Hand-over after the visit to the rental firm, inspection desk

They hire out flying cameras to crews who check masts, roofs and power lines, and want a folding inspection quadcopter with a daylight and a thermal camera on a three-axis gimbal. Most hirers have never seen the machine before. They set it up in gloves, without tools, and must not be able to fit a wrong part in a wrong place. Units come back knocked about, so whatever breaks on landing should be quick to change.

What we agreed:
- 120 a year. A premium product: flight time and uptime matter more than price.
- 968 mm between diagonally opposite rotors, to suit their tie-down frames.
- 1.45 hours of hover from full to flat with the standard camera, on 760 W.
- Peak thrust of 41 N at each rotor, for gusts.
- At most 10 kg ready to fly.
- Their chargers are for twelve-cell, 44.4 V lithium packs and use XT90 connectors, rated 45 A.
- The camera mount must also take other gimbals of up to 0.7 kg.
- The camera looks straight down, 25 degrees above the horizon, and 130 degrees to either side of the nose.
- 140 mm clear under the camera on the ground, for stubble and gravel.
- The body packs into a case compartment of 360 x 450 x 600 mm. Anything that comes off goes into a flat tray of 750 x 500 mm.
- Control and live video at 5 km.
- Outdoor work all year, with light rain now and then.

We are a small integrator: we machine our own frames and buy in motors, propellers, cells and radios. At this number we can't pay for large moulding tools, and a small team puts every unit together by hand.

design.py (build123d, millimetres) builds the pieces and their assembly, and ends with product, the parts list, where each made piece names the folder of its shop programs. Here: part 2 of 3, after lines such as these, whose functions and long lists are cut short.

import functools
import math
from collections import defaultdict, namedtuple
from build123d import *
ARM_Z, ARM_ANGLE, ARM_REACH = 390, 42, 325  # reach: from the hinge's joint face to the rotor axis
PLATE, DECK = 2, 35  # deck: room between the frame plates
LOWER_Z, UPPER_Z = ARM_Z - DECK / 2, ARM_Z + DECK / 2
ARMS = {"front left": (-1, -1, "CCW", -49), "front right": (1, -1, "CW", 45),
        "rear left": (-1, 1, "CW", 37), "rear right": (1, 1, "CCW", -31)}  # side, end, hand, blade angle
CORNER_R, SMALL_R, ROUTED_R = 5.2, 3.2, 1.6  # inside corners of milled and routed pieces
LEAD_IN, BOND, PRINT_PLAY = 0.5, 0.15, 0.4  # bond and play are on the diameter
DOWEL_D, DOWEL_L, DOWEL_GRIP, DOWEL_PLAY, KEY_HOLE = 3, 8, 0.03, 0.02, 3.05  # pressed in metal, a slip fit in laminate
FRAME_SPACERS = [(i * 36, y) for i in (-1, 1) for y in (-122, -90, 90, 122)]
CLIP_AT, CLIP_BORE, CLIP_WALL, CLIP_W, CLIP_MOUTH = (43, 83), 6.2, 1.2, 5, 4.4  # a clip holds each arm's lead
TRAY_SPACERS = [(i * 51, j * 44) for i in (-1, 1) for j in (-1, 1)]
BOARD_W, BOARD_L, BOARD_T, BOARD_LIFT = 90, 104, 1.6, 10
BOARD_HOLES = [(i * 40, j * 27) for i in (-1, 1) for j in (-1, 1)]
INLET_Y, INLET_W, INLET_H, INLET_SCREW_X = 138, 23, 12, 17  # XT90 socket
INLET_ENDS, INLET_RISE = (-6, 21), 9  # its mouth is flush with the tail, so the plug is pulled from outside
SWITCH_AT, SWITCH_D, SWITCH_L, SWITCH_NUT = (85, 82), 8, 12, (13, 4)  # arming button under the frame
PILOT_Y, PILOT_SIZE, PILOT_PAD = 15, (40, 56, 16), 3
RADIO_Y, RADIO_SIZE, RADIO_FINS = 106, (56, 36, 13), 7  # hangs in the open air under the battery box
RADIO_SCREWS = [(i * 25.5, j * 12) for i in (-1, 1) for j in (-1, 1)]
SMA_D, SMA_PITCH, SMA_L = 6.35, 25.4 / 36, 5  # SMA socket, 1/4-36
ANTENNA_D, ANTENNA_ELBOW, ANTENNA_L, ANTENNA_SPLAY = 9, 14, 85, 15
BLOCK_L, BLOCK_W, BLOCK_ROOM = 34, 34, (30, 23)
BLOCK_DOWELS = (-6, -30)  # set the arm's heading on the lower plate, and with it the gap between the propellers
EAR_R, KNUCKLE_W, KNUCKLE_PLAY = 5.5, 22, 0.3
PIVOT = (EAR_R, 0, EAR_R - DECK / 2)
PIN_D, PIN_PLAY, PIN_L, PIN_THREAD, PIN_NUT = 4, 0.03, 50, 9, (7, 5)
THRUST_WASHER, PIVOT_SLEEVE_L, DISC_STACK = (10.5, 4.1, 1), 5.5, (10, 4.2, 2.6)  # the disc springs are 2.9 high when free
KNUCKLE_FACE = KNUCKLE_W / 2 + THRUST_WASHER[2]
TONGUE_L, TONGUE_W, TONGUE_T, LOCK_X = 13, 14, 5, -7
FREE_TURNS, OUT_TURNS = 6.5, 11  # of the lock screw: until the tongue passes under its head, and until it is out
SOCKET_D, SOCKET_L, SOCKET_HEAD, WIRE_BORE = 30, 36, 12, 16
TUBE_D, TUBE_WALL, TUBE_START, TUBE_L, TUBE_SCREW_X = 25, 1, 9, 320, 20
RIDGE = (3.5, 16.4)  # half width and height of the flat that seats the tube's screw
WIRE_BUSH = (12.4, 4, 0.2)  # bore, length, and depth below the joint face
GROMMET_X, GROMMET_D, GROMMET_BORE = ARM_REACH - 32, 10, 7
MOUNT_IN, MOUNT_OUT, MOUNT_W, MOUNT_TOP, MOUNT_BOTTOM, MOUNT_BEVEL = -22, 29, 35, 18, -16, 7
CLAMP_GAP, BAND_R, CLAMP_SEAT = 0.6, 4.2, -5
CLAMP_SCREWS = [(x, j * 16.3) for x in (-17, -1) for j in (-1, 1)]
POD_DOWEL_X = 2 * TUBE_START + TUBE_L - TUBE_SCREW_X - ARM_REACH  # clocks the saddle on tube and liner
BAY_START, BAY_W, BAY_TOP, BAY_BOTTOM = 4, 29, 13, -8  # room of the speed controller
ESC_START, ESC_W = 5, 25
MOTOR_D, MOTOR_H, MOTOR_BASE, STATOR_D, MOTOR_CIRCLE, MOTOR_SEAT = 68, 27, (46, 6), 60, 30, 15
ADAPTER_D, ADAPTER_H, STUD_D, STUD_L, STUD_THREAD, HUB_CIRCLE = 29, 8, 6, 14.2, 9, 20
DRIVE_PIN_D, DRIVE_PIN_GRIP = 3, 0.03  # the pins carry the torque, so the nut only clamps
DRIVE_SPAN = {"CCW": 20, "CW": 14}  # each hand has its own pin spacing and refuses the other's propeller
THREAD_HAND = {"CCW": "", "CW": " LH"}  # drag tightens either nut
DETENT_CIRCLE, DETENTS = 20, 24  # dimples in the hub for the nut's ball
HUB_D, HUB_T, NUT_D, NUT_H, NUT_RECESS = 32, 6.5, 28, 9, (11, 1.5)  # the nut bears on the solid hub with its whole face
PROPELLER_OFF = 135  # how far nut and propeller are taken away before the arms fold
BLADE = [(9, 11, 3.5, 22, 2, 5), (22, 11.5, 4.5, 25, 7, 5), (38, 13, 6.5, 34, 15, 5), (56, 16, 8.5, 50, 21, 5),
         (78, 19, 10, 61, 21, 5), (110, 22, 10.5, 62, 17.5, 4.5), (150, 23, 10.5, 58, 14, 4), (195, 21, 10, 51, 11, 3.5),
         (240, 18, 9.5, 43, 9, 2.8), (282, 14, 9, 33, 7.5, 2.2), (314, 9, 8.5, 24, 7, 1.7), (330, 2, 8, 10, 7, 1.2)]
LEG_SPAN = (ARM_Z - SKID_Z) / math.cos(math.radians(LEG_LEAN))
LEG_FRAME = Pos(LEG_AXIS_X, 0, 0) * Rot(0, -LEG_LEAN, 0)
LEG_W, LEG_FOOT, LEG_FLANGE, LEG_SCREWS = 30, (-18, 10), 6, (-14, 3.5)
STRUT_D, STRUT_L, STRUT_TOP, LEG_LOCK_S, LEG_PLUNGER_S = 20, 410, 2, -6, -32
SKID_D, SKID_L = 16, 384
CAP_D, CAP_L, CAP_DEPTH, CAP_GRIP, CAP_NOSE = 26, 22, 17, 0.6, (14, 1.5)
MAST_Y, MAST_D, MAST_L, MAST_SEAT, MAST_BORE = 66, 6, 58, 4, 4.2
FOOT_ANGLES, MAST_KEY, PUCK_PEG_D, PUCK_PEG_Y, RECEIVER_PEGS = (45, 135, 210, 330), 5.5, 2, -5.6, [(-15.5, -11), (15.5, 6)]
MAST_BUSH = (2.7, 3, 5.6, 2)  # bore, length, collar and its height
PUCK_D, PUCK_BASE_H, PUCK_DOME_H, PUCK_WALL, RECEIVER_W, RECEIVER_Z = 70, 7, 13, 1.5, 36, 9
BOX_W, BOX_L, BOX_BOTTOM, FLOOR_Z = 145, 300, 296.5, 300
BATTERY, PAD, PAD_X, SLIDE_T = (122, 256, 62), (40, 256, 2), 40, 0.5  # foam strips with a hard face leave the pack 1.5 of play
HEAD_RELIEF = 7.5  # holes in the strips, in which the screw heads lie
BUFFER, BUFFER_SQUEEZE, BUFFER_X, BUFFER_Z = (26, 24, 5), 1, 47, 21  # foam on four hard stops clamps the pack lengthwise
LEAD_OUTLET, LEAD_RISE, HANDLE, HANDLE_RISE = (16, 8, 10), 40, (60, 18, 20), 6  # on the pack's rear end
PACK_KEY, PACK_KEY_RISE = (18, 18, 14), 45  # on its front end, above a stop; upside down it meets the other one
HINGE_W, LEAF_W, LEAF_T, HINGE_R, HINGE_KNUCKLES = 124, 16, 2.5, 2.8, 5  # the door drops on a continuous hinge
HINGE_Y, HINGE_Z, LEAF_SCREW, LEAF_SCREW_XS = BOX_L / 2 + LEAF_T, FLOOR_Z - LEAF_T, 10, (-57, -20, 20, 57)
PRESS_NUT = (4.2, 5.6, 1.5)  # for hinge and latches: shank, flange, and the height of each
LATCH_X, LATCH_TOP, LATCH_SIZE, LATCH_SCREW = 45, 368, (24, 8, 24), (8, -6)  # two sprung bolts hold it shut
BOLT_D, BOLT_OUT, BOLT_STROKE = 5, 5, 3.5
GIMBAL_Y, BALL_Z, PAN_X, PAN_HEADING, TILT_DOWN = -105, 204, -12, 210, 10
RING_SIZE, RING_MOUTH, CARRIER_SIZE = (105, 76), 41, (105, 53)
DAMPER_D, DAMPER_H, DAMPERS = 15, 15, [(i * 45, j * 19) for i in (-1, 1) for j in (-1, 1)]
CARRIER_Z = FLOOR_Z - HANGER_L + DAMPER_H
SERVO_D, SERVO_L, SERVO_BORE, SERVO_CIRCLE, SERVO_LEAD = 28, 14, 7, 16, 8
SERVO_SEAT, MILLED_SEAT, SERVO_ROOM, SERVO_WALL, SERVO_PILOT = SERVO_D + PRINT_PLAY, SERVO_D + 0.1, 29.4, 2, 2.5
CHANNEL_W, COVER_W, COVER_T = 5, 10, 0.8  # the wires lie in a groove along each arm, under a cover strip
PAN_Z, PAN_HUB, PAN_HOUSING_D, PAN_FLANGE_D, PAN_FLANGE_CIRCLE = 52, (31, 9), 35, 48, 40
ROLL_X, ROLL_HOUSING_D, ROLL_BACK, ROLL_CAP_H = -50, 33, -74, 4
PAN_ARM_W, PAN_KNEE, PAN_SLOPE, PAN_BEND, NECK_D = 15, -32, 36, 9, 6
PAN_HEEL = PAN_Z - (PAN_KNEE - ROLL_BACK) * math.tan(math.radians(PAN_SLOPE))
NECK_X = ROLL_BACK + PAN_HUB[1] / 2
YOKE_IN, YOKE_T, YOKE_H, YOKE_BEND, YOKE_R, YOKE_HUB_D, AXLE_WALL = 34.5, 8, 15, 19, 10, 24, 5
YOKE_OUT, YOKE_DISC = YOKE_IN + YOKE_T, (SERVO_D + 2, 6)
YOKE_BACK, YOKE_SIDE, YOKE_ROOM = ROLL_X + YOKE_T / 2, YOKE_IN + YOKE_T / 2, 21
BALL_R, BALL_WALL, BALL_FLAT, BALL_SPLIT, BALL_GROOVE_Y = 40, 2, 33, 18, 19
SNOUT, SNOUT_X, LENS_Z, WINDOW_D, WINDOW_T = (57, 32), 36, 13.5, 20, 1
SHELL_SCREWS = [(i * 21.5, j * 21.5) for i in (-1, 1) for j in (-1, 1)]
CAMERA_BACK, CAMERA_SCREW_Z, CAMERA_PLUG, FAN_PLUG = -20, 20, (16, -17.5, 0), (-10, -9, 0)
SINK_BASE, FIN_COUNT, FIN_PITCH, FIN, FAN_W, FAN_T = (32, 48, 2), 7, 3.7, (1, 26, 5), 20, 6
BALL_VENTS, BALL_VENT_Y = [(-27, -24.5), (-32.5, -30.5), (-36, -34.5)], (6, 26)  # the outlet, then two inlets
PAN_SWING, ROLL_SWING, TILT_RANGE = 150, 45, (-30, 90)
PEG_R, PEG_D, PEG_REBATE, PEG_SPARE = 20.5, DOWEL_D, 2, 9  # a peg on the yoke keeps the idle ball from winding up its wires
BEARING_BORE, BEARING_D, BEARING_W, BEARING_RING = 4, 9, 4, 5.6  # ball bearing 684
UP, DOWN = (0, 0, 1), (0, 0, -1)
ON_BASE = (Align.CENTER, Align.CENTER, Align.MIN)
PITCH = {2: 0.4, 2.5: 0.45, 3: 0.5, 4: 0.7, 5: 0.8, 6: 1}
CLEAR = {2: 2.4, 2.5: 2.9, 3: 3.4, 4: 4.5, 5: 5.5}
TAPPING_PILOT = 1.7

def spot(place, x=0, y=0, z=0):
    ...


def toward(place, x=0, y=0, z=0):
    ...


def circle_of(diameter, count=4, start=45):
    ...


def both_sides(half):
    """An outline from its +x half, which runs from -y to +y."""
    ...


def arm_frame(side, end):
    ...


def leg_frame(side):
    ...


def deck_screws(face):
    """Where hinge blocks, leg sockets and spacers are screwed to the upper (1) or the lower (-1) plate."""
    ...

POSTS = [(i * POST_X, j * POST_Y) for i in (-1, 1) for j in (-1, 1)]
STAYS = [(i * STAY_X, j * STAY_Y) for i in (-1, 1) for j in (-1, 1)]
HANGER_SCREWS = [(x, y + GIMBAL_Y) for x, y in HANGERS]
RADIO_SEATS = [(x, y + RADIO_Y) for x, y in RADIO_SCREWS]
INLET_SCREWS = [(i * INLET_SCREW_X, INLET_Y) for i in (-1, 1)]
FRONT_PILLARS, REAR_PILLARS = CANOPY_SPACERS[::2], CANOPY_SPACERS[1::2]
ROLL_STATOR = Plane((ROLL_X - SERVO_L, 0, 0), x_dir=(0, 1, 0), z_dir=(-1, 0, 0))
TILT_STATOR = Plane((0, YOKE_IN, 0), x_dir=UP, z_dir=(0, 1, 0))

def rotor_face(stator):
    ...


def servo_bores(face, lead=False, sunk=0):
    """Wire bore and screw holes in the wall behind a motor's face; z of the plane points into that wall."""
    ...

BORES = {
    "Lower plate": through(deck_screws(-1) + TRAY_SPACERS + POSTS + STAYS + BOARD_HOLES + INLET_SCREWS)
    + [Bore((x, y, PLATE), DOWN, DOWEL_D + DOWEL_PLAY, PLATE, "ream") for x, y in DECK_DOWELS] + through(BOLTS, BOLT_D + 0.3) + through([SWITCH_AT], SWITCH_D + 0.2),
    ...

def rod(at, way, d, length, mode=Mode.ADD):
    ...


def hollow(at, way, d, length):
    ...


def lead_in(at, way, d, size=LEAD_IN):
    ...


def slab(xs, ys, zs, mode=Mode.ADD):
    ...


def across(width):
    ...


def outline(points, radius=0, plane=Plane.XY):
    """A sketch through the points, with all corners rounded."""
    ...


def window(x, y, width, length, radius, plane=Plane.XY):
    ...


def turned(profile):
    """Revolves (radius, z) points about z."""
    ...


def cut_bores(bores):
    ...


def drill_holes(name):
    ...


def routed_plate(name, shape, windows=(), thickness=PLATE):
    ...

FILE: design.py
def sheet_pad(width, length, thickness, reliefs=()):
    with BuildPart() as pad:
        with BuildSketch():
            RectangleRounded(width, length, 2)
            for at in reliefs:
                with Locations(at):
                    Circle(HEAD_RELIEF / 2, mode=Mode.SUBTRACT)
        extrude(amount=thickness)
    return pad.part


def make_battery_pad():
    """One pattern of reliefs suits all four places."""
    heads = {(x - PAD_X, j * y) for x, y in FRAME_SPACERS + TRAY_SPACERS + BOARD_HOLES + HANGER_SCREWS + RADIO_SEATS for j in (-1, 1) if x > 0 and abs(y) < PAD[1] / 2}
    return sheet_pad(*PAD, sorted(heads))


def make_battery_slide():
    return sheet_pad(*PAD[:2], SLIDE_T)


def make_battery_buffer():
    return sheet_pad(*BUFFER)


def make_battery_key():
    return sheet_pad(*PACK_KEY)


def make_controller_pad():
    return sheet_pad(*PILOT_SIZE[:2], PILOT_PAD)


# ---- Gimbal
def servo_pocket(face, seat=SERVO_SEAT):
    """The motor's room, with a pilot at its floor."""
    hollow(face.origin, -face.z_dir, seat, SERVO_L)
    hollow(face.offset(-SERVO_PILOT).origin, -face.z_dir, SERVO_ROOM, SERVO_L - SERVO_PILOT)
    lead_in(face.offset(-SERVO_PILOT).origin, face.z_dir, seat)


def make_damper_ring():
    x, y = RING_SIZE[0] / 2, RING_SIZE[1] / 2
    mouth = RING_MOUTH / 2
    return routed_plate("Damper ring", outline(both_sides([(x, -y), (x, y), (mouth, y), (mouth, -mouth)]), 5))


def make_gimbal_carrier():
    return routed_plate("Gimbal carrier", window(0, 0, *CARRIER_SIZE, DAMPER_D / 2), [window(0, 0, 22, 22, 3)])


def make_pan_housing():
    top, r, flange = CARRIER_Z - BALL_Z - PAN_Z - SERVO_L, PAN_HOUSING_D / 2, PAN_FLANGE_D / 2
    with BuildPart() as housing:
        turned([(0, 1 - SERVO_L), (r - 1, 1 - SERVO_L), (r, 2 - SERVO_L), (r, top - 14), (flange, top - 7), (flange, top),
                (r - 2, top), (r - 2, SERVO_WALL), (0, SERVO_WALL)])
        face = Plane.XY.rotated((0, 0, PAN_HEADING))
        servo_pocket(face)
        cut_bores(servo_bores(face, lead=True))
        for bore in BORES["Gimbal carrier"][len(DAMPERS):]:
            hollow((*bore.at[:2], top), DOWN, TAPPING_PILOT, 6)
    return housing.part


def necked_disc(plane, d, width, ends):
    """A hub, and the root of its arm along the plane's x, with the cutter's radius between them."""
    with BuildSketch(plane, mode=Mode.PRIVATE) as sketch:
        Circle(d / 2)
        with Locations((sum(ends) / 2, 0)):
            Rectangle(ends[1] - ends[0], width)
        fillet(sketch.vertices().filter_by(lambda v: abs(math.hypot(v.X, v.Y) - d / 2) < 0.01 and abs(v.Y) > 1), SMALL_R)
    return sketch.sketch


def spine(points, radius, plane=Plane.XY):
    with BuildLine(plane, mode=Mode.PRIVATE) as line:
        FilletPolyline(*points, radius=radius)
    return line.wire()


def across_spine(path, outward):
    return Plane(path @ 0, x_dir=outward, z_dir=path % 0)


def wire_channel(path, outward):
    """What a ball mill takes along the path."""
    with BuildSketch(across_spine(path, outward), mode=Mode.PRIVATE) as groove:
        with Locations((CHANNEL_W / 2, 0)):
            SlotCenterToCenter(CHANNEL_W, CHANNEL_W)
    return sweep(groove.sketch, path, mode=Mode.PRIVATE)


def cover_strip(path, outward, height, width, thickness=COVER_T):
    sweep(window(height + thickness / 2, 0, abs(thickness), width, 0.1, across_spine(path, outward)), path)


def pan_channel(end_x=NECK_X):
    depth, slope = PAN_HUB[1] / 2, math.radians(PAN_SLOPE)
    knee = PAN_KNEE + depth * math.tan(slope / 2)
    return [(PAN_X, PAN_Z - depth), (knee, PAN_Z - depth), (end_x, PAN_Z - depth - (knee - end_x) * math.tan(slope))]


def pan_spine(end_x=NECK_X):
    return spine(pan_channel(end_x), PAN_BEND - PAN_HUB[1] / 2, Plane.XZ)


def make_pan_arm():
    hub_d, hub_h = PAN_HUB
    slope, mouth, crown = math.radians(PAN_SLOPE), ROLL_X - 1, ROLL_HOUSING_D / 2 + 0.2
    inner_knee = PAN_KNEE + hub_h * math.tan(slope / 2)
    crotch = inner_knee - (PAN_Z - hub_h - crown) / math.tan(slope)
    with BuildPart() as arm:
        with BuildSketch(Plane.XZ):
            with BuildLine():
                FilletPolyline((PAN_X, PAN_Z), (PAN_KNEE, PAN_Z), (ROLL_BACK, PAN_HEEL), (ROLL_BACK, 0), radius=PAN_BEND)
                Polyline((ROLL_BACK, 0), (mouth, 0), (mouth, crown))
                FilletPolyline((mouth, crown), (crotch, crown), (inner_knee, PAN_Z - hub_h), (PAN_X, PAN_Z - hub_h), radius=SMALL_R)
                Line((PAN_X, PAN_Z - hub_h), (PAN_X, PAN_Z))
            make_face()
        extrude(amount=PAN_ARM_W / 2, both=True)
        extrude(necked_disc(Plane((PAN_X, 0, PAN_Z), x_dir=(-1, 0, 0), z_dir=DOWN), hub_d, PAN_ARM_W, (0, hub_d / 2 + 0.2)), hub_h)
        extrude(necked_disc(Plane((ROLL_BACK, 0, 0), x_dir=UP, z_dir=(1, 0, 0)), ROLL_HOUSING_D, PAN_ARM_W, (0, crown)), mouth - ROLL_BACK)
        servo_pocket(ROLL_STATOR, MILLED_SEAT)
        hollow(ROLL_STATOR.offset(SERVO_WALL).origin, (-1, 0, 0), SERVO_ROOM, SERVO_L)
        add(split(wire_channel(pan_spine(ROLL_BACK), UP), Plane.YZ.offset(NECK_X), mode=Mode.PRIVATE), mode=Mode.SUBTRACT)
        hollow((NECK_X, 0, 0), UP, NECK_D, PAN_Z)
        drill_holes("Pan arm")
        lead_in(ROLL_STATOR.offset(SERVO_WALL).origin, (1, 0, 0), SERVO_BORE + 0.2)
    return arm.part


def make_pan_arm_cover():
    with BuildPart() as cover:
        cover_strip(spine([(PAN_X, PAN_Z), (PAN_KNEE, PAN_Z), (ROLL_BACK, PAN_HEEL), (ROLL_BACK, 0)], PAN_BEND, Plane.XZ), UP, 0, COVER_W)
        cover_strip(pan_spine(NECK_X + NECK_D), UP, PAN_HUB[1] / 2 + 0.2, CHANNEL_W - PRINT_PLAY, -2.5)  # rib in the groove
        slab((2 * ROLL_BACK, PAN_KNEE + 2), across(PAN_ARM_W), (ROLL_HOUSING_D / 2 + 2, 2 * PAN_Z), Mode.INTERSECT)
    return cover.part


YOKE_HALF = [(YOKE_BACK, YOKE_SIDE - YOKE_BEND), (YOKE_BACK + YOKE_BEND, YOKE_SIDE), (0, YOKE_SIDE)]


def yoke_spine():
    """The groove's middle line: a little outside the arm's, so that it runs out over the floor of the hub's room."""
    out = CHANNEL_W / 2 + SERVO_WALL - YOKE_T / 2 + 0.1
    shift = out * math.tan(math.radians(22.5))
    (back, near), (far, side), _ = YOKE_HALF
    return spine([(back - out, 0), (back - out, near + shift), (far - shift, side + out), (3 - YOKE_ROOM / 2, side + out)], YOKE_R + out)


def make_yoke():
    disc_d, disc_t = YOKE_DISC
    with BuildPart() as yoke:
        with BuildSketch(Plane.YZ, mode=Mode.PRIVATE) as section:
            with Locations((-YOKE_SIDE, 0)):
                Rectangle(YOKE_T, YOKE_H)
        sweep(section.sketch, spine([*((x, -y) for x, y in reversed(YOKE_HALF)), *YOKE_HALF], YOKE_R))
        extrude(necked_disc(Plane.YZ.offset(ROLL_X), disc_d, YOKE_H, across(disc_d + 0.2)), disc_t)
        for side, wall in ((1, SERVO_WALL), (-1, AXLE_WALL)):
            extrude(necked_disc(Plane((0, side * YOKE_IN, 0), x_dir=(-1, 0, 0), z_dir=(0, side, 0)), YOKE_HUB_D, YOKE_H, (0, YOKE_HUB_D / 2 + 1)), YOKE_T)
            hollow((0, side * (YOKE_IN + wall), 0), (0, side, 0), YOKE_ROOM, YOKE_T)
        add(wire_channel(yoke_spine(), (-1, 0, 0)), mode=Mode.SUBTRACT)
        drill_holes("Yoke")
        lead_in(TILT_STATOR.offset(SERVO_WALL).origin, (0, -1, 0), SERVO_BORE + 0.2)
    return yoke.part


def make_yoke_cover():
    path = yoke_spine()
    height = (path @ 0).X - ROLL_X
    with BuildPart() as cover:
        cover_strip(path, (-1, 0, 0), height, COVER_W)
        cover_strip(path, (-1, 0, 0), height + 0.2, CHANNEL_W - PRINT_PLAY, -COVER_T)  # rib in the groove
        hollow((0, 0, 0), (-1, 0, 0), ROLL_HOUSING_D + 1.5, -ROLL_BACK)
        hollow((0, 0, 0), (0, 1, 0), YOKE_HUB_D + PRINT_PLAY, 2 * YOKE_OUT)
    return cover.part


def end_cap(d, height, bore, edge):
    with BuildPart() as cap:
        Cylinder(d / 2, height, align=ON_BASE)
        fillet(cap.edges().sort_by(Axis.Z)[-1], edge)
        rod((0, 0, 0), DOWN, bore - 0.2, 1.2)
        chamfer(cap.edges().sort_by(Axis.Z)[0], 0.3)
        hollow((0, 0, height - 1.4), DOWN, bore - 2.2, 2 * height)
    return cap.part


def make_roll_cap():
    return end_cap(ROLL_HOUSING_D, ROLL_CAP_H, SERVO_ROOM, 3)


def make_yoke_cap():
    return end_cap(YOKE_HUB_D, 2.1, YOKE_ROOM, 1)


AXLE_SHOULDER = 1.5 + AXLE_WALL + YOKE_IN - BALL_FLAT - PRINT_PLAY  # the tilt motor locates the ball; this bearing floats
JOURNAL_R = (BEARING_BORE - 0.02) / 2
AXLE_PROFILE = [(9, 0), (9, 1.5), (SERVO_BORE / 2, 1.5), (SERVO_BORE / 2, AXLE_SHOULDER - 1.5), (BEARING_RING / 2 - 0.1, AXLE_SHOULDER - 0.7),
                (BEARING_RING / 2 - 0.1, AXLE_SHOULDER), (JOURNAL_R, AXLE_SHOULDER), (JOURNAL_R, AXLE_SHOULDER + BEARING_W + 0.6),
                (JOURNAL_R - 0.4, AXLE_SHOULDER + BEARING_W + 1)]


def make_stub_axle():
    with BuildPart() as axle:
        turned([(0, 0), *AXLE_PROFILE, (0, AXLE_PROFILE[-1][1])])
        drill_holes("Stub axle")
    return axle.part


@functools.cache
def ball_body(inset=0):
    with BuildPart() as body:
        with BuildSketch(Plane.YZ):
            SlotOverall(SNOUT[0] - 2 * inset, SNOUT[1] - 2 * inset, rotation=90)
        extrude(amount=SNOUT_X - inset)
        fillet(body.edges().group_by(Axis.X)[-1], 2.5 - inset)
        with BuildPart():
            Sphere(BALL_R - inset, rotation=(90, 0, 0))
            slab((-BALL_R, SNOUT_X - 3 - inset), across(2 * (BALL_FLAT - inset)), across(2 * BALL_R + 2), Mode.INTERSECT)
    return body.part


@functools.cache
def camera_shell():
    tilt_face, bulkhead = rotor_face(TILT_STATOR), CAMERA_BACK - SINK_BASE[2]
    fan = bulkhead - FIN[2]
    with BuildPart() as room:
        add(ball_body(BALL_WALL))
        hollow(tilt_face.offset(SERVO_WALL).origin, (0, 1, 0), SERVO_ROOM + 3, BALL_R)  # motor cup
        hollow((0, -BALL_FLAT + BEARING_W + 1.5, 0), (0, -1, 0), 22, BALL_R)  # bearing boss
        hollow((0, PEG_REBATE + BALL_WALL - BALL_FLAT, 0), (0, -1, 0), 2 * BALL_R, BALL_R)  # wall behind the peg's track
        for y, z in SHELL_SCREWS:
            hollow((BALL_SPLIT - 8, 1.1 * y, 1.1 * z), (1, 0, 0), 12, BALL_R)
        for wall in ((bulkhead - BALL_WALL, bulkhead), (fan - 2.2, fan - 1)):  # bulkhead, and the baffle round the fan
            slab(wall, across(2 * BALL_R), across(2 * BALL_R), Mode.SUBTRACT)
        for z in across(2 * CAMERA_SCREW_Z):
            hollow((bulkhead, 0, z), (-1, 0, 0), 7, BALL_R)
    with BuildPart() as shell:
        add(ball_body())
        add(room.part, mode=Mode.SUBTRACT)
        servo_pocket(tilt_face)
        cut_bores(servo_bores(tilt_face))
        slab((fan, bulkhead), across(FIN_COUNT * FIN_PITCH - 2), across(FIN[1] + 0.6), Mode.SUBTRACT)
        slab((fan - 3, fan), across(FAN_W + 0.6), across(FAN_W + 0.6), Mode.SUBTRACT)
        for vent in BALL_VENTS:
            for side in (-1, 1):
                slab(vent, [side * y for y in BALL_VENT_Y], (-BALL_R, 0), Mode.SUBTRACT)
        hollow((0, -BALL_FLAT, 0), (0, 1, 0), BEARING_D + PRINT_PLAY, BEARING_W)  # the bearing is potted in line with the motor
        hollow((0, -BALL_FLAT, 0), (0, 1, 0), BEARING_D - 1.5, 2 * BEARING_W)
        lead_in((0, -BALL_FLAT, 0), (0, 1, 0), BEARING_D + PRINT_PLAY, 0.3)
        with BuildSketch(Plane.XZ.offset(BALL_FLAT - PEG_REBATE)):  # the peg's track
            sweep_of_peg = map(math.radians, (TILT_RANGE[0] - PEG_SPARE, sum(TILT_RANGE) / 2, TILT_RANGE[1] + PEG_SPARE))
            Polygon((0, 0), *((-BALL_R * math.cos(t), -BALL_R * math.sin(t)) for t in sweep_of_peg), align=None)
            Circle(PEG_R - PEG_D / 2 - 0.8, mode=Mode.SUBTRACT)
        extrude(amount=PEG_REBATE, mode=Mode.SUBTRACT)
        for x, z in circle_of(SERVO_CIRCLE):  # the key's way to the tilt motor's screws
            hollow((x, -BALL_FLAT, z), (0, 1, 0), 3.5, 2 * BEARING_W)
        for z in across(2 * CAMERA_SCREW_Z):
            hollow((bulkhead, 0, z), (-1, 0, 0), CLEAR[2], BALL_R)
            hollow((bulkhead - BALL_WALL, 0, z), (-1, 0, 0), 4.6, BALL_R)
        for z in (-LENS_Z, LENS_Z):
            hollow((SNOUT_X, 0, z), (-1, 0, 0), WINDOW_D + 0.3, WINDOW_T)
            hollow((SNOUT_X, 0, z), (-1, 0, 0), WINDOW_D - 3, 2 * BALL_WALL)
        for y, z in SHELL_SCREWS:
            hollow((BALL_SPLIT, y, z), (-1, 0, 0), TAPPING_PILOT, 6)
            hollow((BALL_SPLIT, y, z), (1, 0, 0), CLEAR[2], BALL_R)
            hollow((BALL_SPLIT + 2, y, z), (1, 0, 0), 4.6, BALL_R)
        with Locations(Plane.XZ.offset(BALL_GROOVE_Y), Plane.XZ.offset(-BALL_GROOVE_Y)):
            Torus(math.sqrt(BALL_R ** 2 - BALL_GROOVE_Y ** 2), 0.6, mode=Mode.SUBTRACT)
    return shell.part


def shell_half(keep):
    with BuildPart() as half:
        add(camera_shell())
        split(bisect_by=Plane.YZ.offset(BALL_SPLIT), keep=keep)
    return half.part


def make_camera_rear_shell():
    return shell_half(Keep.BOTTOM)


def make_camera_front_shell():
    return shell_half(Keep.TOP)


def make_camera_heat_sink():
    with BuildPart() as sink:
        extrude(window(0, 0, *SINK_BASE[:2], 4), SINK_BASE[2])
        with BuildSketch(Plane.XY.offset(SINK_BASE[2])):
            with GridLocations(FIN_PITCH, 0, FIN_COUNT, 1):
                Rectangle(*FIN[:2])
        extrude(amount=FIN[2])
        drill_holes("Camera heat sink")
    return sink.part


# ---- Bought units
def blade_section(radius, ahead, height, chord, pitch, thick):
    """A cambered aerofoil that leads toward +y."""
    frame = Pos(radius, ahead, height) * Rot(pitch, 0, 0)
    stations = [(1, 0.05), (0.7, 0.31), (0.35, 0.5), (0.08, 0.34)]
    camber = lambda f: min(pitch, 12) / 100 * chord * f * (1 - f)
    skin = lambda side: [spot(frame, 0, -f * chord, camber(f) + side * max(t * thick, 0.25)) for f, t in stations]
    points = [*skin(1), spot(frame), *reversed(skin(-1))]
    curve = Edge.make_spline([Vector(p) for p in points], parameters=[0, 2, 4.4, 6.6, 7.8, 9, 11.2, 13.6, 15.6])
    return Face(Wire([curve, Edge.make_line(points[-1], points[0])]))


@functools.cache
def propeller_body():
    with BuildPart() as propeller:
        blade = loft([blade_section(*row) for row in BLADE], mode=Mode.PRIVATE)
        Cylinder(HUB_D / 2, HUB_T, align=ON_BASE, rotation=(0, 0, 90))
        with PolarLocations(0, 2):
            add(blade)
        hollow((0, 0, 0), UP, STUD_D + 0.1, HUB_T)
        lead_in((0, 0, 0), UP, STUD_D + 0.1, 1)
        with BuildSketch(Plane.XY.offset(HUB_T)):
            with PolarLocations(DETENT_CIRCLE / 2, DETENTS):
                Circle(0.7)
        extrude(amount=-0.5, mode=Mode.SUBTRACT)
    return propeller.part


def handed_propeller(hand):
    with BuildPart() as propeller:
        add(propeller_body())
        if hand == "CW":
            mirror(about=Plane.XZ, mode=Mode.REPLACE)
        for x, y in circle_of(DRIVE_SPAN[hand], 2, 0):
            hollow((x, y, 0), UP, DRIVE_PIN_D + 0.1, HUB_T - 2)
    return propeller.part


def make_propeller_ccw():
    return handed_propeller("CCW")


def make_propeller_cw():
    return handed_propeller("CW")


def make_motor_base():
    with BuildPart() as base:
        Cylinder(MOTOR_BASE[0] / 2, MOTOR_BASE[1], align=ON_BASE)
        Cylinder(10, MOTOR_H - 7, align=ON_BASE)  # bearing tube
        hollow((0, 0, 0), UP, 8.1, MOTOR_H)
        for x, y in circle_of(MOTOR_CIRCLE):
            hollow((x, y, 0), UP, 3, MOTOR_BASE[1])
    return base.part


def make_motor_windings():
    with BuildPart() as stator:
        rod((0, 0, MOTOR_BASE[1] + 3), UP, STATOR_D, 10)
        rod((0, 0, MOTOR_BASE[1] + 1), UP, STATOR_D - 3, 13.5)
        hollow((0, 0, 0), UP, 20, MOTOR_H)
        with PolarLocations(STATOR_D / 2 - 5, 24):
            Box(12, 1.2, 2 * MOTOR_H, mode=Mode.SUBTRACT)
    return stator.part


def make_motor_bell():
    r, gap, skirt = MOTOR_D / 2, STATOR_D / 2 + 0.3, MOTOR_BASE[1] + 1
    with BuildPart() as bell:
        turned([(0, 1), (4, 1), (4, MOTOR_H - 5), (15, MOTOR_H - 5), (17, MOTOR_H - 3), (gap, MOTOR_H - 4), (gap, skirt), (r, skirt), (r, MOTOR_H - 2),
                (r - 1, MOTOR_H - 1), (15, MOTOR_H), (3, MOTOR_H), (3, MOTOR_H + 2), (2.5, MOTOR_H + 2.5), (0, MOTOR_H + 2.5)])
        with BuildSketch(Plane.XY.offset(MOTOR_H - 6)):  # air windows between six spokes
            Circle(gap - 1)
            Circle(18, mode=Mode.SUBTRACT)
            with PolarLocations(0, 3, angular_range=180):
                Rectangle(MOTOR_D, 5, mode=Mode.SUBTRACT)
        extrude(amount=6, mode=Mode.SUBTRACT)
        for x, y in circle_of(HUB_CIRCLE):
            hollow((x, y, MOTOR_H), DOWN, 3, 5)
    return bell.part


def make_speed_controller():
    with BuildPart() as controller:
        slab((ESC_START, MOUNT_OUT - 0.2), across(ESC_W), (BAY_BOTTOM + 0.5, BAY_TOP))
        rod((MOUNT_OUT - 0.2, 0, 2), (1, 0, 0), 12, 3)  # position lamp
    return controller.part


def make_grommet():
    r = TUBE_D / 2
    with BuildPart() as grommet:
        Cylinder(r + 1.2, 2 * GROMMET_D, rotation=(0, 90, 0))
        Cylinder(r, 2 * GROMMET_D, rotation=(0, 90, 0), mode=Mode.SUBTRACT)
        Cylinder(r - TUBE_WALL, 2 * GROMMET_D, rotation=(0, 90, 0))
        rod((0, 0, 0), UP, GROMMET_D, r + 0.2)
        Cylinder(r - TUBE_WALL - 1, 2 * GROMMET_D, rotation=(0, 90, 0), mode=Mode.SUBTRACT)
        rod((0, 0, 0), UP, GROMMET_D + 3, TUBE_D, Mode.INTERSECT)
        hollow((0, 0, 0), UP, GROMMET_BORE, TUBE_D)
    return grommet.part


def make_mast_bush():
    bore, length, collar, height = MAST_BUSH
    with BuildPart() as bush:
        rod((0, 0, 0), UP, collar, height)
        rod((0, 0, 0), DOWN, MAST_BORE - 0.1, length)
        hollow((0, 0, height), DOWN, bore, height + length)
        lead_in((0, 0, height), DOWN, bore)
    return bush.part


def cased_unit(width, length, height, radius=3):
    with BuildPart() as case:
        with BuildSketch():
            RectangleRounded(width, length, radius)
        extrude(amount=height)
        chamfer(case.edges().group_by(Axis.Z)[-1], 1)
    return case.part


def make_battery():
    rear, (width, reach, height) = BATTERY[1] / 2, HANDLE
    with BuildPart() as battery:
        extrude(window(0, rear, width, 2 * reach, 8, Plane.XY.offset(HANDLE_RISE)), height)  # webbing handle
        extrude(window(0, rear, width - 3, 2 * reach - 3, 6.5), BATTERY[2], mode=Mode.SUBTRACT)
        with BuildPart() as case:
            extrude(window(0, 0, *BATTERY[:2], 3), BATTERY[2])
            chamfer(case.edges().filter_by(Plane.XY), 2)
        slab(across(LEAD_OUTLET[0]), (rear, rear + LEAD_OUTLET[1]), [LEAD_RISE + z for z in across(LEAD_OUTLET[2])])
    return battery.part


def make_radio():
    width, length, height = RADIO_SIZE
    with BuildPart() as radio:
        add(cased_unit(*RADIO_SIZE))
        with BuildSketch(Plane.XY.offset(height)):
            with GridLocations(0, 4, 1, 9):
                Rectangle(width - 6, 1.2)
            Rectangle(25, 26)  # its fan
        extrude(amount=RADIO_FINS)
        hollow((0, 0, height + 2), UP, 23, RADIO_FINS)
        rod((0, 0, height), UP, 11, RADIO_FINS)
        for side in (-1, 1):
            rod((side * width / 2, 0, height / 2), (side, 0, 0), SMA_D, SMA_L)
        for x, y in RADIO_SCREWS:
            hollow((x, y, 0), UP, 3, 6)
    return radio.part


def make_antenna():
    whip = Pos(ANTENNA_ELBOW, 0, 0) * Rot(0, 180 - ANTENNA_SPLAY, 0)
    with BuildPart() as antenna:
        rod((0, 0, 0), (1, 0, 0), ANTENNA_D, ANTENNA_ELBOW + ANTENNA_D / 2 + 1)
        fillet(antenna.edges().sort_by(Axis.X)[-1], 1)
        hollow((0, 0, 0), (1, 0, 0), SMA_D, SMA_L + 1)
        with Locations(whip):
            Cone(ANTENNA_D / 2 - 1, ANTENNA_D / 2 - 1.5, ANTENNA_L, align=ON_BASE)
    return antenna.part


def make_receiver():
    with BuildPart() as receiver:
        Box(RECEIVER_W, RECEIVER_W, 1.6, align=ON_BASE)
        extrude(window(0, 0, 25, 25, 4), 4.6)  # patch antenna
        slab(across(8), (RECEIVER_W / 2 - 4, RECEIVER_W / 2), (-3, 0))  # socket
        for x, y in RECEIVER_PEGS:
            hollow((x, y, 0), UP, PUCK_PEG_D + 0.2, 1.6)
    return receiver.part


def make_battery_inlet():
    with BuildPart() as inlet:
        extrude(window(0, 0, 2 * INLET_SCREW_X + 8, -2 * INLET_ENDS[0], 3), 6.5)
        extrude(window(0, INLET_RISE, INLET_W, INLET_H, 2, Plane.XZ.offset(-INLET_ENDS[1])), INLET_ENDS[1] - INLET_ENDS[0])
        for x, _ in INLET_SCREWS:
            hollow((x, 0, 0), UP, 3, 6.5)
    return inlet.part


def make_arming_switch():
    with BuildPart() as switch:
        turned([(0, -3), (3.5, -3), (3.5, -2), (5, -2), (6, -1), (6, 0), (SWITCH_D / 2, 0), (SWITCH_D / 2, SWITCH_L), (0, SWITCH_L)])
    return switch.part


def hinge_leaf(face, first):
    """Along x about the pin; the leaf runs out along -y, on the side face of z = 0."""
    pitch = HINGE_W / HINGE_KNUCKLES
    with BuildPart() as leaf:
        slab(across(HINGE_W), (-LEAF_W, -HINGE_R - 0.4), (0, face * LEAF_T))
        for k in range(first, HINGE_KNUCKLES, 2):
            start = k * pitch - HINGE_W / 2 + 0.1
            slab((start, start + pitch - 0.2), (-LEAF_W, 0), (0, face * LEAF_T))
            rod((start, 0, 0), (1, 0, 0), 2 * HINGE_R, pitch - 0.2)
        rod((0.1 - HINGE_W / 2, 0, 0), (1, 0, 0), 2.5 + 0.06 * first, HINGE_W - 0.2, Mode.SUBTRACT if first else Mode.ADD)
        for x in LEAF_SCREW_XS:
            hollow((x, -LEAF_SCREW, 0), (0, 0, face), 3 if first else CLEAR[3], LEAF_T)
    return leaf.part


LATCH_TAB = -LATCH_SIZE[2] / 2


def make_latch_body():
    width, depth, height = LATCH_SIZE
    with BuildPart() as body:
        extrude(window(0, 0, depth + 1, depth, 1), -height)
        slab(across(width), (-depth / 2, 0), (2 * LATCH_SCREW[1], 0))
        hollow((0, 0, 0), DOWN, BOLT_D + 0.1, height - 1)
        slab(across(3.2), (0, depth), (LATCH_TAB - 3 - BOLT_STROKE, LATCH_TAB), Mode.SUBTRACT)
        for side in (-1, 1):
            hollow((side * LATCH_SCREW[0], 0, LATCH_SCREW[1]), (0, -1, 0), CLEAR[3], depth / 2)
    return body.part


def make_latch_bolt():
    face = LATCH_SIZE[1] / 2 + 0.2
    with BuildPart() as bolt:
        rod((0, 0, BOLT_OUT), DOWN, BOLT_D, BOLT_OUT - LATCH_TAB + 5)
        bevel = [(-BOLT_D / 2, BOLT_OUT - 3), (0.5, BOLT_OUT), (-BOLT_D / 2, BOLT_OUT)]  # the door slams shut
        extrude(outline(bevel, plane=Plane.YZ), BOLT_D, both=True, mode=Mode.SUBTRACT)
        slab(across(3), (0, face), (LATCH_TAB - 3, LATCH_TAB))
        extrude(window(0, face + 5, 14, 10, 2, Plane.XY.offset(LATCH_TAB)), -3)  # finger tab
    return bolt.part


def make_camera_fan():
    with BuildPart() as fan:
        with BuildSketch():
            RectangleRounded(FAN_W, FAN_W, 2)
            Circle(FAN_W / 2 - 1.2, mode=Mode.SUBTRACT)
            Circle(5)
            with PolarLocations(0, 2, angular_range=180):
                Rectangle(FAN_W - 1, 1.5)
        extrude(amount=FAN_T)
    return fan.part


def make_servo_stator():
    with BuildPart() as stator:
        rod((0, 0, 0), DOWN, SERVO_D, 5)
        rod((0, 0, 0), DOWN, 10, SERVO_L - 0.5)
        hollow((0, 0, 0), DOWN, SERVO_BORE, SERVO_L)
        for x, y in circle_of(SERVO_CIRCLE):
            hollow((x, y, 0), DOWN, 2, 5)
    return stator.part


def make_servo_rotor():
    with BuildPart() as rotor:
        rod((0, 0, -SERVO_L), UP, SERVO_D, SERVO_L - 5.2)
        hollow((0, 0, 0), DOWN, 10.1, SERVO_L)
        for x, y in circle_of(SERVO_CIRCLE):
            hollow((x, y, -SERVO_L), UP, 2, 5)
    return rotor.part

def make_camera_module():
    with BuildPart() as camera:
        for side, front in ((1, 15), (-1, 8)):  # zoom block over the thermal core
            slab((CAMERA_BACK, front), across(24), (side * 4, side * 24))
            rod((front, 0, side * LENS_Z), (1, 0, 0), 18, SNOUT_X - 4 - front)
            hollow((CAMERA_BACK, 0, side * CAMERA_SCREW_Z), (1, 0, 0), 2, 5)
        slab((CAMERA_BACK, 12), (-15, -12), across(40))  # video encoder and inertial sensor
        slab((FAN_PLUG[0] - 2.5, FAN_PLUG[0] + 2.5), (-12, FAN_PLUG[1]), across(4))
        slab((6, CAMERA_PLUG[0]), (CAMERA_PLUG[1] - 2.5, -15), across(11))  # its socket faces the open front of the ball
    return camera.part


def make_damper():
    with BuildPart() as damper:
        with Locations((0, 0, DAMPER_H / 2)):
            Sphere(DAMPER_D / 2 - 0.1)
        for z, way in ((0, UP), (DAMPER_H, DOWN)):
            rod((0, 0, z), way, DAMPER_D - 3, 2.5)
            hollow((0, 0, z), way, 3, 5)
    return damper.part


def ring(d, bore, height):
    with BuildPart() as part:
        Cylinder(d / 2, height, align=ON_BASE)
        if bore:
            hollow((0, 0, 0), UP, bore, height)
    return part.part


def make_slip_ring_case():
    with BuildPart() as case:
        rod((0, 0, 0), UP, SERVO_BORE - 0.1, SERVO_L - 1)
        hollow((0, 0, 0), UP, 3.1, SERVO_L - 3)
    return case.part


def make_slip_ring_rotor():
    with BuildPart() as rotor:
        rod((0, 0, 0.3), DOWN, SERVO_BORE - 0.1, CHANNEL_W)
        rod((0, 0, 0), UP, 3, SERVO_L - 2.5)
    return rotor.part


def hex_nut(d, flats, height, collar=0):
    with BuildPart() as nut:
        with BuildSketch():
            RegularPolygon(flats / 2, 6, major_radius=False)
        extrude(amount=height - collar)
        rod((0, 0, 0), UP, flats - 0.5, height)
        hollow((0, 0, 0), UP, d, height)
    return nut.part


def dowel(d, length):
    with BuildPart() as pin:
        Cylinder(d / 2, length, align=ON_BASE)
        chamfer(pin.edges().filter_by(GeomType.CIRCLE), 0.3)
    return pin.part


def make_press_nut():
    shank, flange, height = PRESS_NUT
    with BuildPart() as nut:
        rod((0, 0, 0), UP, flange, height)
        rod((0, 0, 0), DOWN, shank, height)
        hollow((0, 0, height), DOWN, 3, 2 * height)
    return nut.part


def make_mast_set_screw():
    with BuildPart() as part:
        rod((0, 0, 0), DOWN, 2, 4)
        with BuildSketch():
            RegularPolygon(0.45, 6, major_radius=False)
        extrude(amount=-1.5, mode=Mode.SUBTRACT)
    return part.part


def make_ball_plunger():
    with BuildPart() as plunger:
        Cylinder(1.5, 7, align=ON_BASE)
        with Locations((0, 0, 0.3)):
            Sphere(0.75)
        slab(across(3), across(0.5), (6.3, 7), Mode.SUBTRACT)
    return plunger.part


def screw(d, length, head_d, head_h, edge, key=0):
    with BuildPart() as part:
        Cylinder(head_d / 2, head_h, align=ON_BASE)
        fillet(part.edges().sort_by(Axis.Z)[-1], edge)
        rod((0, 0, 0), DOWN, d, length)
        with BuildSketch(Plane.XY.offset(head_h)):
            if key:
                RegularPolygon(key / 2, 6, major_radius=False)
            else:
                with PolarLocations(head_d / 2, 18):  # knurl
                    Circle(0.45)
        extrude(amount=-head_h * (0.55 if key else 1), mode=Mode.SUBTRACT)
    return part.part


HEADS = {"ISO7380 M3": (5.7, 1.65, 1.4, 2), "ISO4762 M3": (5.5, 3, 0.3, 2.5), "ISO4762 M2": (3.8, 2, 0.2, 1.5), "TAPPING 2.2": (4.2, 1.8, 0.8, 1.5)}


def make_screw(standard):
    size, length = standard.split("x")
    return screw(float(size.split()[1].lstrip("M")), float(length), *HEADS[size])


THUMB_SCREWS = {"Arm lock screw": (4, 12, 12, 10), "Leg lock screw": (5, LEG_W, 12, 4)}  # thread, length, head; the arm's is gripped above the canopy's edge


def make_thumb_screw(name):
    return screw(*THUMB_SCREWS[name], 0.6)


# ---- Where each copy lies, on which body, and in which order it goes in
PLACES, BODIES, JOINS, JOINTS, STOPS, DRIVES, HARNESSES, ORDER = defaultdict(list), defaultdict(list, frame=[]), [], [], [], [], [], []
ORIGIN = Location()


def copy_of(name, place, body="frame"):
    PLACES[name].append(place)
    BODIES[body].append(f"{name}-{len(PLACES[name])}")
    return BODIES[body][-1]


def facing(at, way):
    return Plane(at, z_dir=way).location


class Bench:
    """Steps of assembly in one frame; places and ways are given in that frame."""

    def __init__(self, frame=ORIGIN, body="frame", steps=None):
        self.frame, self.body, self.steps = frame, body, [] if steps is None else steps

    def step(self, copies, way=None, travel=0):
        self.steps.append({"put": copies} | ({"from": toward(self.frame, *way), "travel": travel} if way else {}))
        return copies

    def fit(self, name, place=ORIGIN, way=None, travel=40, to=None, by="glue", body=None):
        copy = copy_of(name, self.frame * place, body or self.body)
        if to:
            JOINS.append([copy, to, by])
        return self.step([copy], way, travel)[0]

    def screws(self, name, seats, way, travel=12, body=None):
        return self.step([copy_of(name, self.frame * facing(at, way), body or self.body) for at in seats], way, travel)

    def bring(self, name, bench, way, travel):
        self.steps.append({"group": name, "steps": bench.steps})
        self.step(["@" + name], way, travel)

    def end(self, on, by, at, out, row, **more):
        return {"on": on, "by": by, "at": spot(self.frame, *at), "out": toward(self.frame, *out), "row": toward(self.frame, *row), **more}

    def hold(self, at, along, **more):
        return {"at": spot(self.frame, *at), "along": toward(self.frame, *along), **more}

    def path(self, *points):
        return [list(spot(self.frame, *p)) for p in points]

    def joint(self, name, on, moves, at, axis, kind="hinge", **more):
        JOINTS.append({"name": name, "type": kind, "on": on, "moves": moves, "at": spot(self.frame, *at), "axis": toward(self.frame, *axis), **more})


def at_height(points, z):
    return [(x, y, z) for x, y in points]


def board_end(ref, **more):
    return {"board": "Power board-1", "ref": ref, **more}


def on_pivot(y, way):
    return facing((PIVOT[0], y, PIVOT[2]), (0, way, 0))


def build_lower_deck():
    main = Bench(steps=ORDER)
    main.fit("Lower plate", Pos(0, 0, LOWER_Z - PLATE))
    for name, (side, end, *_) in ARMS.items():
        bench = Bench(arm_frame(side, end))
        block = bench.fit("Hinge block")
        bench.fit("Pivot bush", on_pivot(-KNUCKLE_FACE - LEAD_IN, -1), (0, -1, 0), 8, block, "press")
        for x in BLOCK_DOWELS:
            bench.fit("Dowel", Pos(x, 0, -DECK / 2 - PLATE), DOWN, 10, block, "press")
        bench.fit("Wire bush", facing((-WIRE_BUSH[2], 0, 0), (-1, 0, 0)), (1, 0, 0), 16, block)
        main.bring(f"{name} hinge", bench, UP, 40)
        main.fit("Lead clip", Pos(side * CLIP_AT[0], end * CLIP_AT[1], LOWER_Z) * Rot(0, 0, bench.frame.orientation.Z), UP, 40, "Lower plate-1")
    for side in (-1, 1):
        main.fit("Leg socket", leg_frame(side), UP, 60)
    main.fit("Arming switch", Pos(*SWITCH_AT, LOWER_Z - PLATE), DOWN, 20)
    main.fit("Switch nut", Pos(*SWITCH_AT, LOWER_Z), UP, 20)
    for at in at_height(FRAME_SPACERS + TRAY_SPACERS, LOWER_Z):
        main.fit("Frame spacer", Pos(at), UP)
    for at in at_height(BOARD_HOLES, LOWER_Z):
        main.fit("Board spacer", Pos(at), UP)
    main.screws("Button screw M3x8", at_height(deck_screws(-1) + TRAY_SPACERS, LOWER_Z - PLATE), DOWN)
    main.screws("Button screw M3x6", at_height(BOARD_HOLES, LOWER_Z - PLATE), DOWN)
    for name, places in (("Box post", POSTS), ("Box stay", STAYS)):
        for at in at_height(places, FLOOR_Z + PLATE):
            main.fit(name, Pos(at), DOWN)
    main.screws("Button screw M3x8", at_height(POSTS + STAYS, LOWER_Z), UP)
    main.fit("Power board", Pos(0, 0, LOWER_Z + BOARD_LIFT), UP)
    main.screws("Button screw M3x6", at_height(BOARD_HOLES, LOWER_Z + BOARD_LIFT + BOARD_T), UP)
    main.fit("Battery inlet", Pos(0, INLET_Y, LOWER_Z), UP)
    main.screws("Button screw M3x8", at_height(INLET_SCREWS, LOWER_Z - PLATE), DOWN)


def parked(name):
    """The rotor's angle at which its blades stand square to the arm."""
    side, end, _, blade_angle = ARMS[name]
    return round((arm_frame(side, end).orientation.Z - blade_angle) % 180 - 90)


def nut_off(name):
    return {f"{name} nut": 360 * (PROPELLER_OFF + NUT_H) // PITCH[STUD_D]}


def unlocked(name):
    """What comes before an arm folds: its one-piece propeller is taken off, and its lock screw is slackened."""
    return {f"{name} rotor": parked(name)} | nut_off(name) | {f"{name} propeller": PROPELLER_OFF, f"{name} lock": 360 * FREE_TURNS}


def build_arm(number, name):
    side, end, hand, blade_angle = ARMS[name]
    frame, body, rotor = arm_frame(side, end), f"{name} arm", f"{name} rotor"
    tip = frame * Pos(ARM_REACH, 0, 0)
    spin = Rot(0, 0, blade_angle - frame.orientation.Z)
    hub = tip * spin * Pos(0, 0, MOUNT_TOP + MOTOR_H)

    arm = Bench(frame, body)
    tube = arm.fit("Arm tube", Pos(TUBE_START, 0, 0))
    arm.fit("Tube liner", Pos(TUBE_START, 0, 0) * Rot(0, 90, 0), (-1, 0, 0), 30, tube)
    arm.fit("Tube liner", Pos(TUBE_START + TUBE_L, 0, 0) * Rot(0, 0, 180) * Rot(0, 90, 0), (1, 0, 0), 30, tube)
    socket = arm.fit("Arm socket", ORIGIN, (-1, 0, 0), 40, tube)
    arm.screws("Button screw M3x6", [(TUBE_SCREW_X, 0, RIDGE[1])], UP)
    arm.fit("Wire bush", facing((WIRE_BUSH[2], 0, 0), (1, 0, 0)), (-1, 0, 0), 20, socket)
    for j in (-1, 1):
        arm.fit("Thrust washer", on_pivot(j * KNUCKLE_W / 2, j), (0, j, 0), 12, socket)
    arm.fit("Grommet", Pos(GROMMET_X, 0, 0), UP, 10)

    pod = Bench(tip, body)
    saddle = pod.fit("Motor saddle")
    pod.fit("Dowel", Pos(POD_DOWEL_X, 0, MOUNT_TOP - DOWEL_L), UP, 10, saddle, "press")
    seat = tip * Pos(0, 0, MOUNT_TOP)
    base, _, bell = pod.step([copy_of("Motor base", seat, body), copy_of("Motor windings", seat, body), copy_of("Motor bell", seat * spin, rotor)], UP, 30)
    pod.screws("Button screw M3x8", at_height(circle_of(MOTOR_CIRCLE), MOTOR_SEAT), DOWN, 30)
    controller = pod.fit("Speed controller", ORIGIN, DOWN, 30, saddle)
    arm.bring(f"{name} pod", pod, UP, 40)
    clamp = Bench(tip, body, arm.steps)
    cradle = clamp.fit("Motor cradle", ORIGIN, DOWN, 30)
    JOINS.extend([half, tube, "clamp"] for half in (saddle, cradle))
    clamp.screws("Cap screw M3x12", at_height(CLAMP_SCREWS, CLAMP_SEAT), DOWN, 30)
    clamp.fit("Lamp cap", Pos(MOUNT_OUT, 0, 0), (1, 0, 0), 15, saddle)
    press = Bench(hub, rotor)
    adapter = press.fit("Propeller adapter" + THREAD_HAND[hand])
    for at in at_height(circle_of(DRIVE_SPAN[hand], 2, 0), 0):
        press.fit("Drive pin", Pos(at), UP, 20, adapter, "press")
    top = Bench(hub, rotor, arm.steps)
    top.bring(f"{name} adapter", press, UP, 20)
    top.screws("Cap screw M3x8", at_height(circle_of(HUB_CIRCLE), ADAPTER_H - 3.5), UP)

    main = Bench(frame, steps=ORDER)
    main.bring(body, arm, (1, 0, 0), 40)
    seats = {1: KNUCKLE_FACE + PIVOT_SLEEVE_L, -1: BLOCK_W / 2 + DISC_STACK[2]}
    main.fit("Pivot sleeve", on_pivot(seats[1], -1), (0, 1, 0), 8)
    bolt = Bench(frame)  # one nut is set with strong threadlocker, as the head by which the pin is held
    pin = bolt.fit("Pivot pin", on_pivot((seats[1] - seats[-1]) / 2, 1))
    bolt.fit("Pivot nut", on_pivot(seats[1], 1), (0, 1, 0), 10, pin)
    main.bring(f"{name} pivot", bolt, (0, 1, 0), PIN_L)
    main.fit("Disc springs", on_pivot(-BLOCK_W / 2, -1), (0, -1, 0), 10)
    main.fit("Pivot nut", on_pivot(-seats[-1], -1), (0, -1, 0), 10)
    lock = main.fit("Arm lock screw", Pos(LOCK_X, 0, DECK / 2 + TONGUE_T), UP, 16, body=f"{name} lock screw")
    main.joint(f"{name} lock", "frame", f"{name} lock screw", (LOCK_X, 0, DECK / 2), UP, "screw", pitch=PITCH[4], range=[0, 360 * OUT_TURNS], comes_out=True)
    main.joint(f"{name} fold", "frame", body, PIVOT, (0, 1, 0), range=[0, 90], after=unlocked(name), holds_by=[lock, socket])
    main.joint(rotor, body, rotor, (ARM_REACH, 0, MOUNT_TOP), UP)
    STOPS.extend({"joint": f"{name} fold", "at": angle, "between": [socket, f"Hinge block-{number}"]} for angle in (0, 90))
    DRIVES.append({"joint": rotor, "by": [base, bell], "rated": 0.7, "peak": 1.2, "speed": 3200 * 6})  # hover: 0.64 N m, 2,310 rpm, 21.4 N; peak: 41 N

    HARNESSES.append({
        "name": f"Phases {name}", "after": f"@{name} pod",
        "ends": {"esc": clamp.end(controller, "lead", (ESC_START, 0, 3), (-1, 0, 0), (0, 1, 0), pitch=2.4),
                 "motor": clamp.end(base, "solder", (-MOTOR_BASE[0] / 2, 0, MOUNT_TOP + 3), (-1, 0, 0), (0, 1, 0), pitch=2.4)},
        "runs": [["esc", 60, *clamp.path((-22, 0, 3), (-32, 0, 11), (-31, 0, 19)), "motor"]],
        "wires": [[f"{phase}{number}", f"esc.{pin}", f"motor.{pin}", "AWG18 black silicone", 6.5] for pin, phase in enumerate("UVW", 1)]})
    HARNESSES.append({
        "name": f"Arm {name}", "after": lock,
        "ends": {"power": board_end(f"J{number}", keyed="each lead reaches its own corner only"), "throttle": board_end(f"J{number + 4}", keyed="beside its own power outlet"),
                 "esc": clamp.end(controller, "lead", (ESC_START, 0, -3.5), (-1, 0, 0), (0, 1, 0), pitch=3)},
        "holds": {"fork": {"by": f"Lead clip-{number}", "at": (side * CLIP_AT[0], end * CLIP_AT[1], ARM_Z), "along": toward(frame, 1)}},
        "runs": [["power", 24, "fork"], ["throttle", 40, "fork"],
                 {"via": ["fork", 430, *main.path((-BLOCK_L, 0, 0), (0, 0, 0), (SOCKET_L, 0, 0), (GROMMET_X - 20, 0, -4), (ARM_REACH - 15, 0, -4)), "esc"], "cover": "braid"}],
        "wires": [["GND", "power.1", "esc.1", "AWG16 black silicone", 6], ["VBAT", "power.2", "esc.2", "AWG16 red silicone", 6],
                  [f"PWM{number}", "throttle.1", "esc.3", "AWG26 white PTFE", 0.01], ["GND", "throttle.2", "esc.4", "AWG26 black PTFE", 0.01]]})
    return hub, name, hand


def build_propeller(hub, name, hand):
    main, nut, left = Bench(hub, f"{name} propeller", ORDER), Bench(hub, f"{name} nut"), bool(THREAD_HAND[hand])
    main.fit(f"Propeller {hand}", Pos(0, 0, ADAPTER_H), UP, 30)
    nut.fit("Propeller nut" + THREAD_HAND[hand], Pos(0, 0, ADAPTER_H + HUB_T))
    nut.fit("Ball plunger", Pos(0, DETENT_CIRCLE / 2, ADAPTER_H + HUB_T + 0.1), UP, 12)
    main.bring(nut.body, nut, UP, 15)
    main.joint(nut.body, f"{name} rotor", nut.body, (0, 0, ADAPTER_H + HUB_T), DOWN if left else UP, "screw",
               pitch=PITCH[STUD_D] * (-1 if left else 1), range=[0, *nut_off(name).values()], comes_out=True)
    main.joint(main.body, f"{name} rotor", main.body, (0, 0, ADAPTER_H), UP, "slide", range=[0, PROPELLER_OFF], after=nut_off(name), comes_out=True, holds_by="hand")  # lifted off


def build_upper_deck():
    main, top = Bench(steps=ORDER), UPPER_Z + PLATE
    for name, pillars, screws in (("Upper plate", REAR_PILLARS, deck_screws(1)), ("Avionics tray", FRONT_PILLARS, TRAY_SPACERS)):
        deck = Bench()
        deck.fit(name, Pos(0, 0, UPPER_Z))
        for at in at_height(pillars, top):
            deck.fit("Frame spacer", Pos(at), UP)
        deck.screws("Button screw M3x8", at_height(pillars, UPPER_Z), DOWN)
        main.bring(name.lower(), deck, UP, 40)
        main.screws("Button screw M3x8", at_height(screws, top), UP)
    pad = main.fit("Controller pad", Pos(0, PILOT_Y, top), UP, 40, "Avionics tray-1")
    main.fit("Flight controller", Pos(0, PILOT_Y, top + PILOT_PAD), UP, 40, pad)


def build_leg(side):
    frame = leg_frame(side) * LEG_FRAME
    leg = Bench(frame * Pos(0, 0, -LEG_SPAN))
    tee = leg.fit("Skid tee")
    skid = leg.fit("Skid", facing((0, -SKID_L / 2, 0), (0, 1, 0)), (0, 1, 0), SKID_L, tee)
    for end in (-1, 1):
        leg.fit("Skid cap", facing((0, end * (SKID_L / 2 - CAP_DEPTH), 0), (0, end, 0)), (0, end, 0), 25, skid, "press")
    leg.fit("Leg strut", Pos(0, 0, LEG_SPAN + STRUT_TOP), UP, 40, tee)
    main = Bench(frame, steps=ORDER)
    main.bring(f"{'left' if side < 0 else 'right'} leg", leg, DOWN, 60)
    main.screws("Leg lock screw", [(0, -LEG_W / 2, LEG_LOCK_S)], (0, -1, 0), LEG_W + 2)
    main.fit("Ball plunger", facing((STRUT_D / 2 + 0.45, 0, LEG_PLUNGER_S), (1, 0, 0)), (1, 0, 0), 10)  # takes up the strut's play


GIMBAL = Pos(0, GIMBAL_Y, BALL_Z) * Rot(0, 0, PAN_HEADING) * Pos(-PAN_X, 0, 0)
CAMERA = GIMBAL * Rot(0, TILT_DOWN, 0)


def servo_screws(bench, face):
    bench.screws("Cap screw M2x6", [face.from_local_coords((x, y, SERVO_WALL)) for x, y in circle_of(SERVO_CIRCLE)], tuple(face.z_dir), 14)


def build_servo(bench, name, face, on, limits):
    """Screws a gimbal motor's rotor to the link on the bench."""
    pair = [copy_of("Gimbal motor stator", GIMBAL * face.location, on), copy_of("Gimbal motor rotor", bench.frame * face.location, bench.body)]
    bench.step(pair, tuple(face.z_dir), 25)
    servo_screws(bench, rotor_face(face))
    bench.joint(name, on, bench.body, tuple(face.origin), tuple(face.z_dir), range=limits)
    DRIVES.append({"joint": name, "by": pair, "rated": 0.05, "peak": 0.08, "speed": 120})
    return pair


def twisted_pair(a, b, first, colours):
    cores = [[net, str(pin), str(pin), colour, 0.05] for pin, (net, colour) in enumerate(colours.items(), first)]
    return {"kind": "2x0.05 twisted pair flex PTFE", "d": 1.2, "from": a, "to": b, "cores": cores}
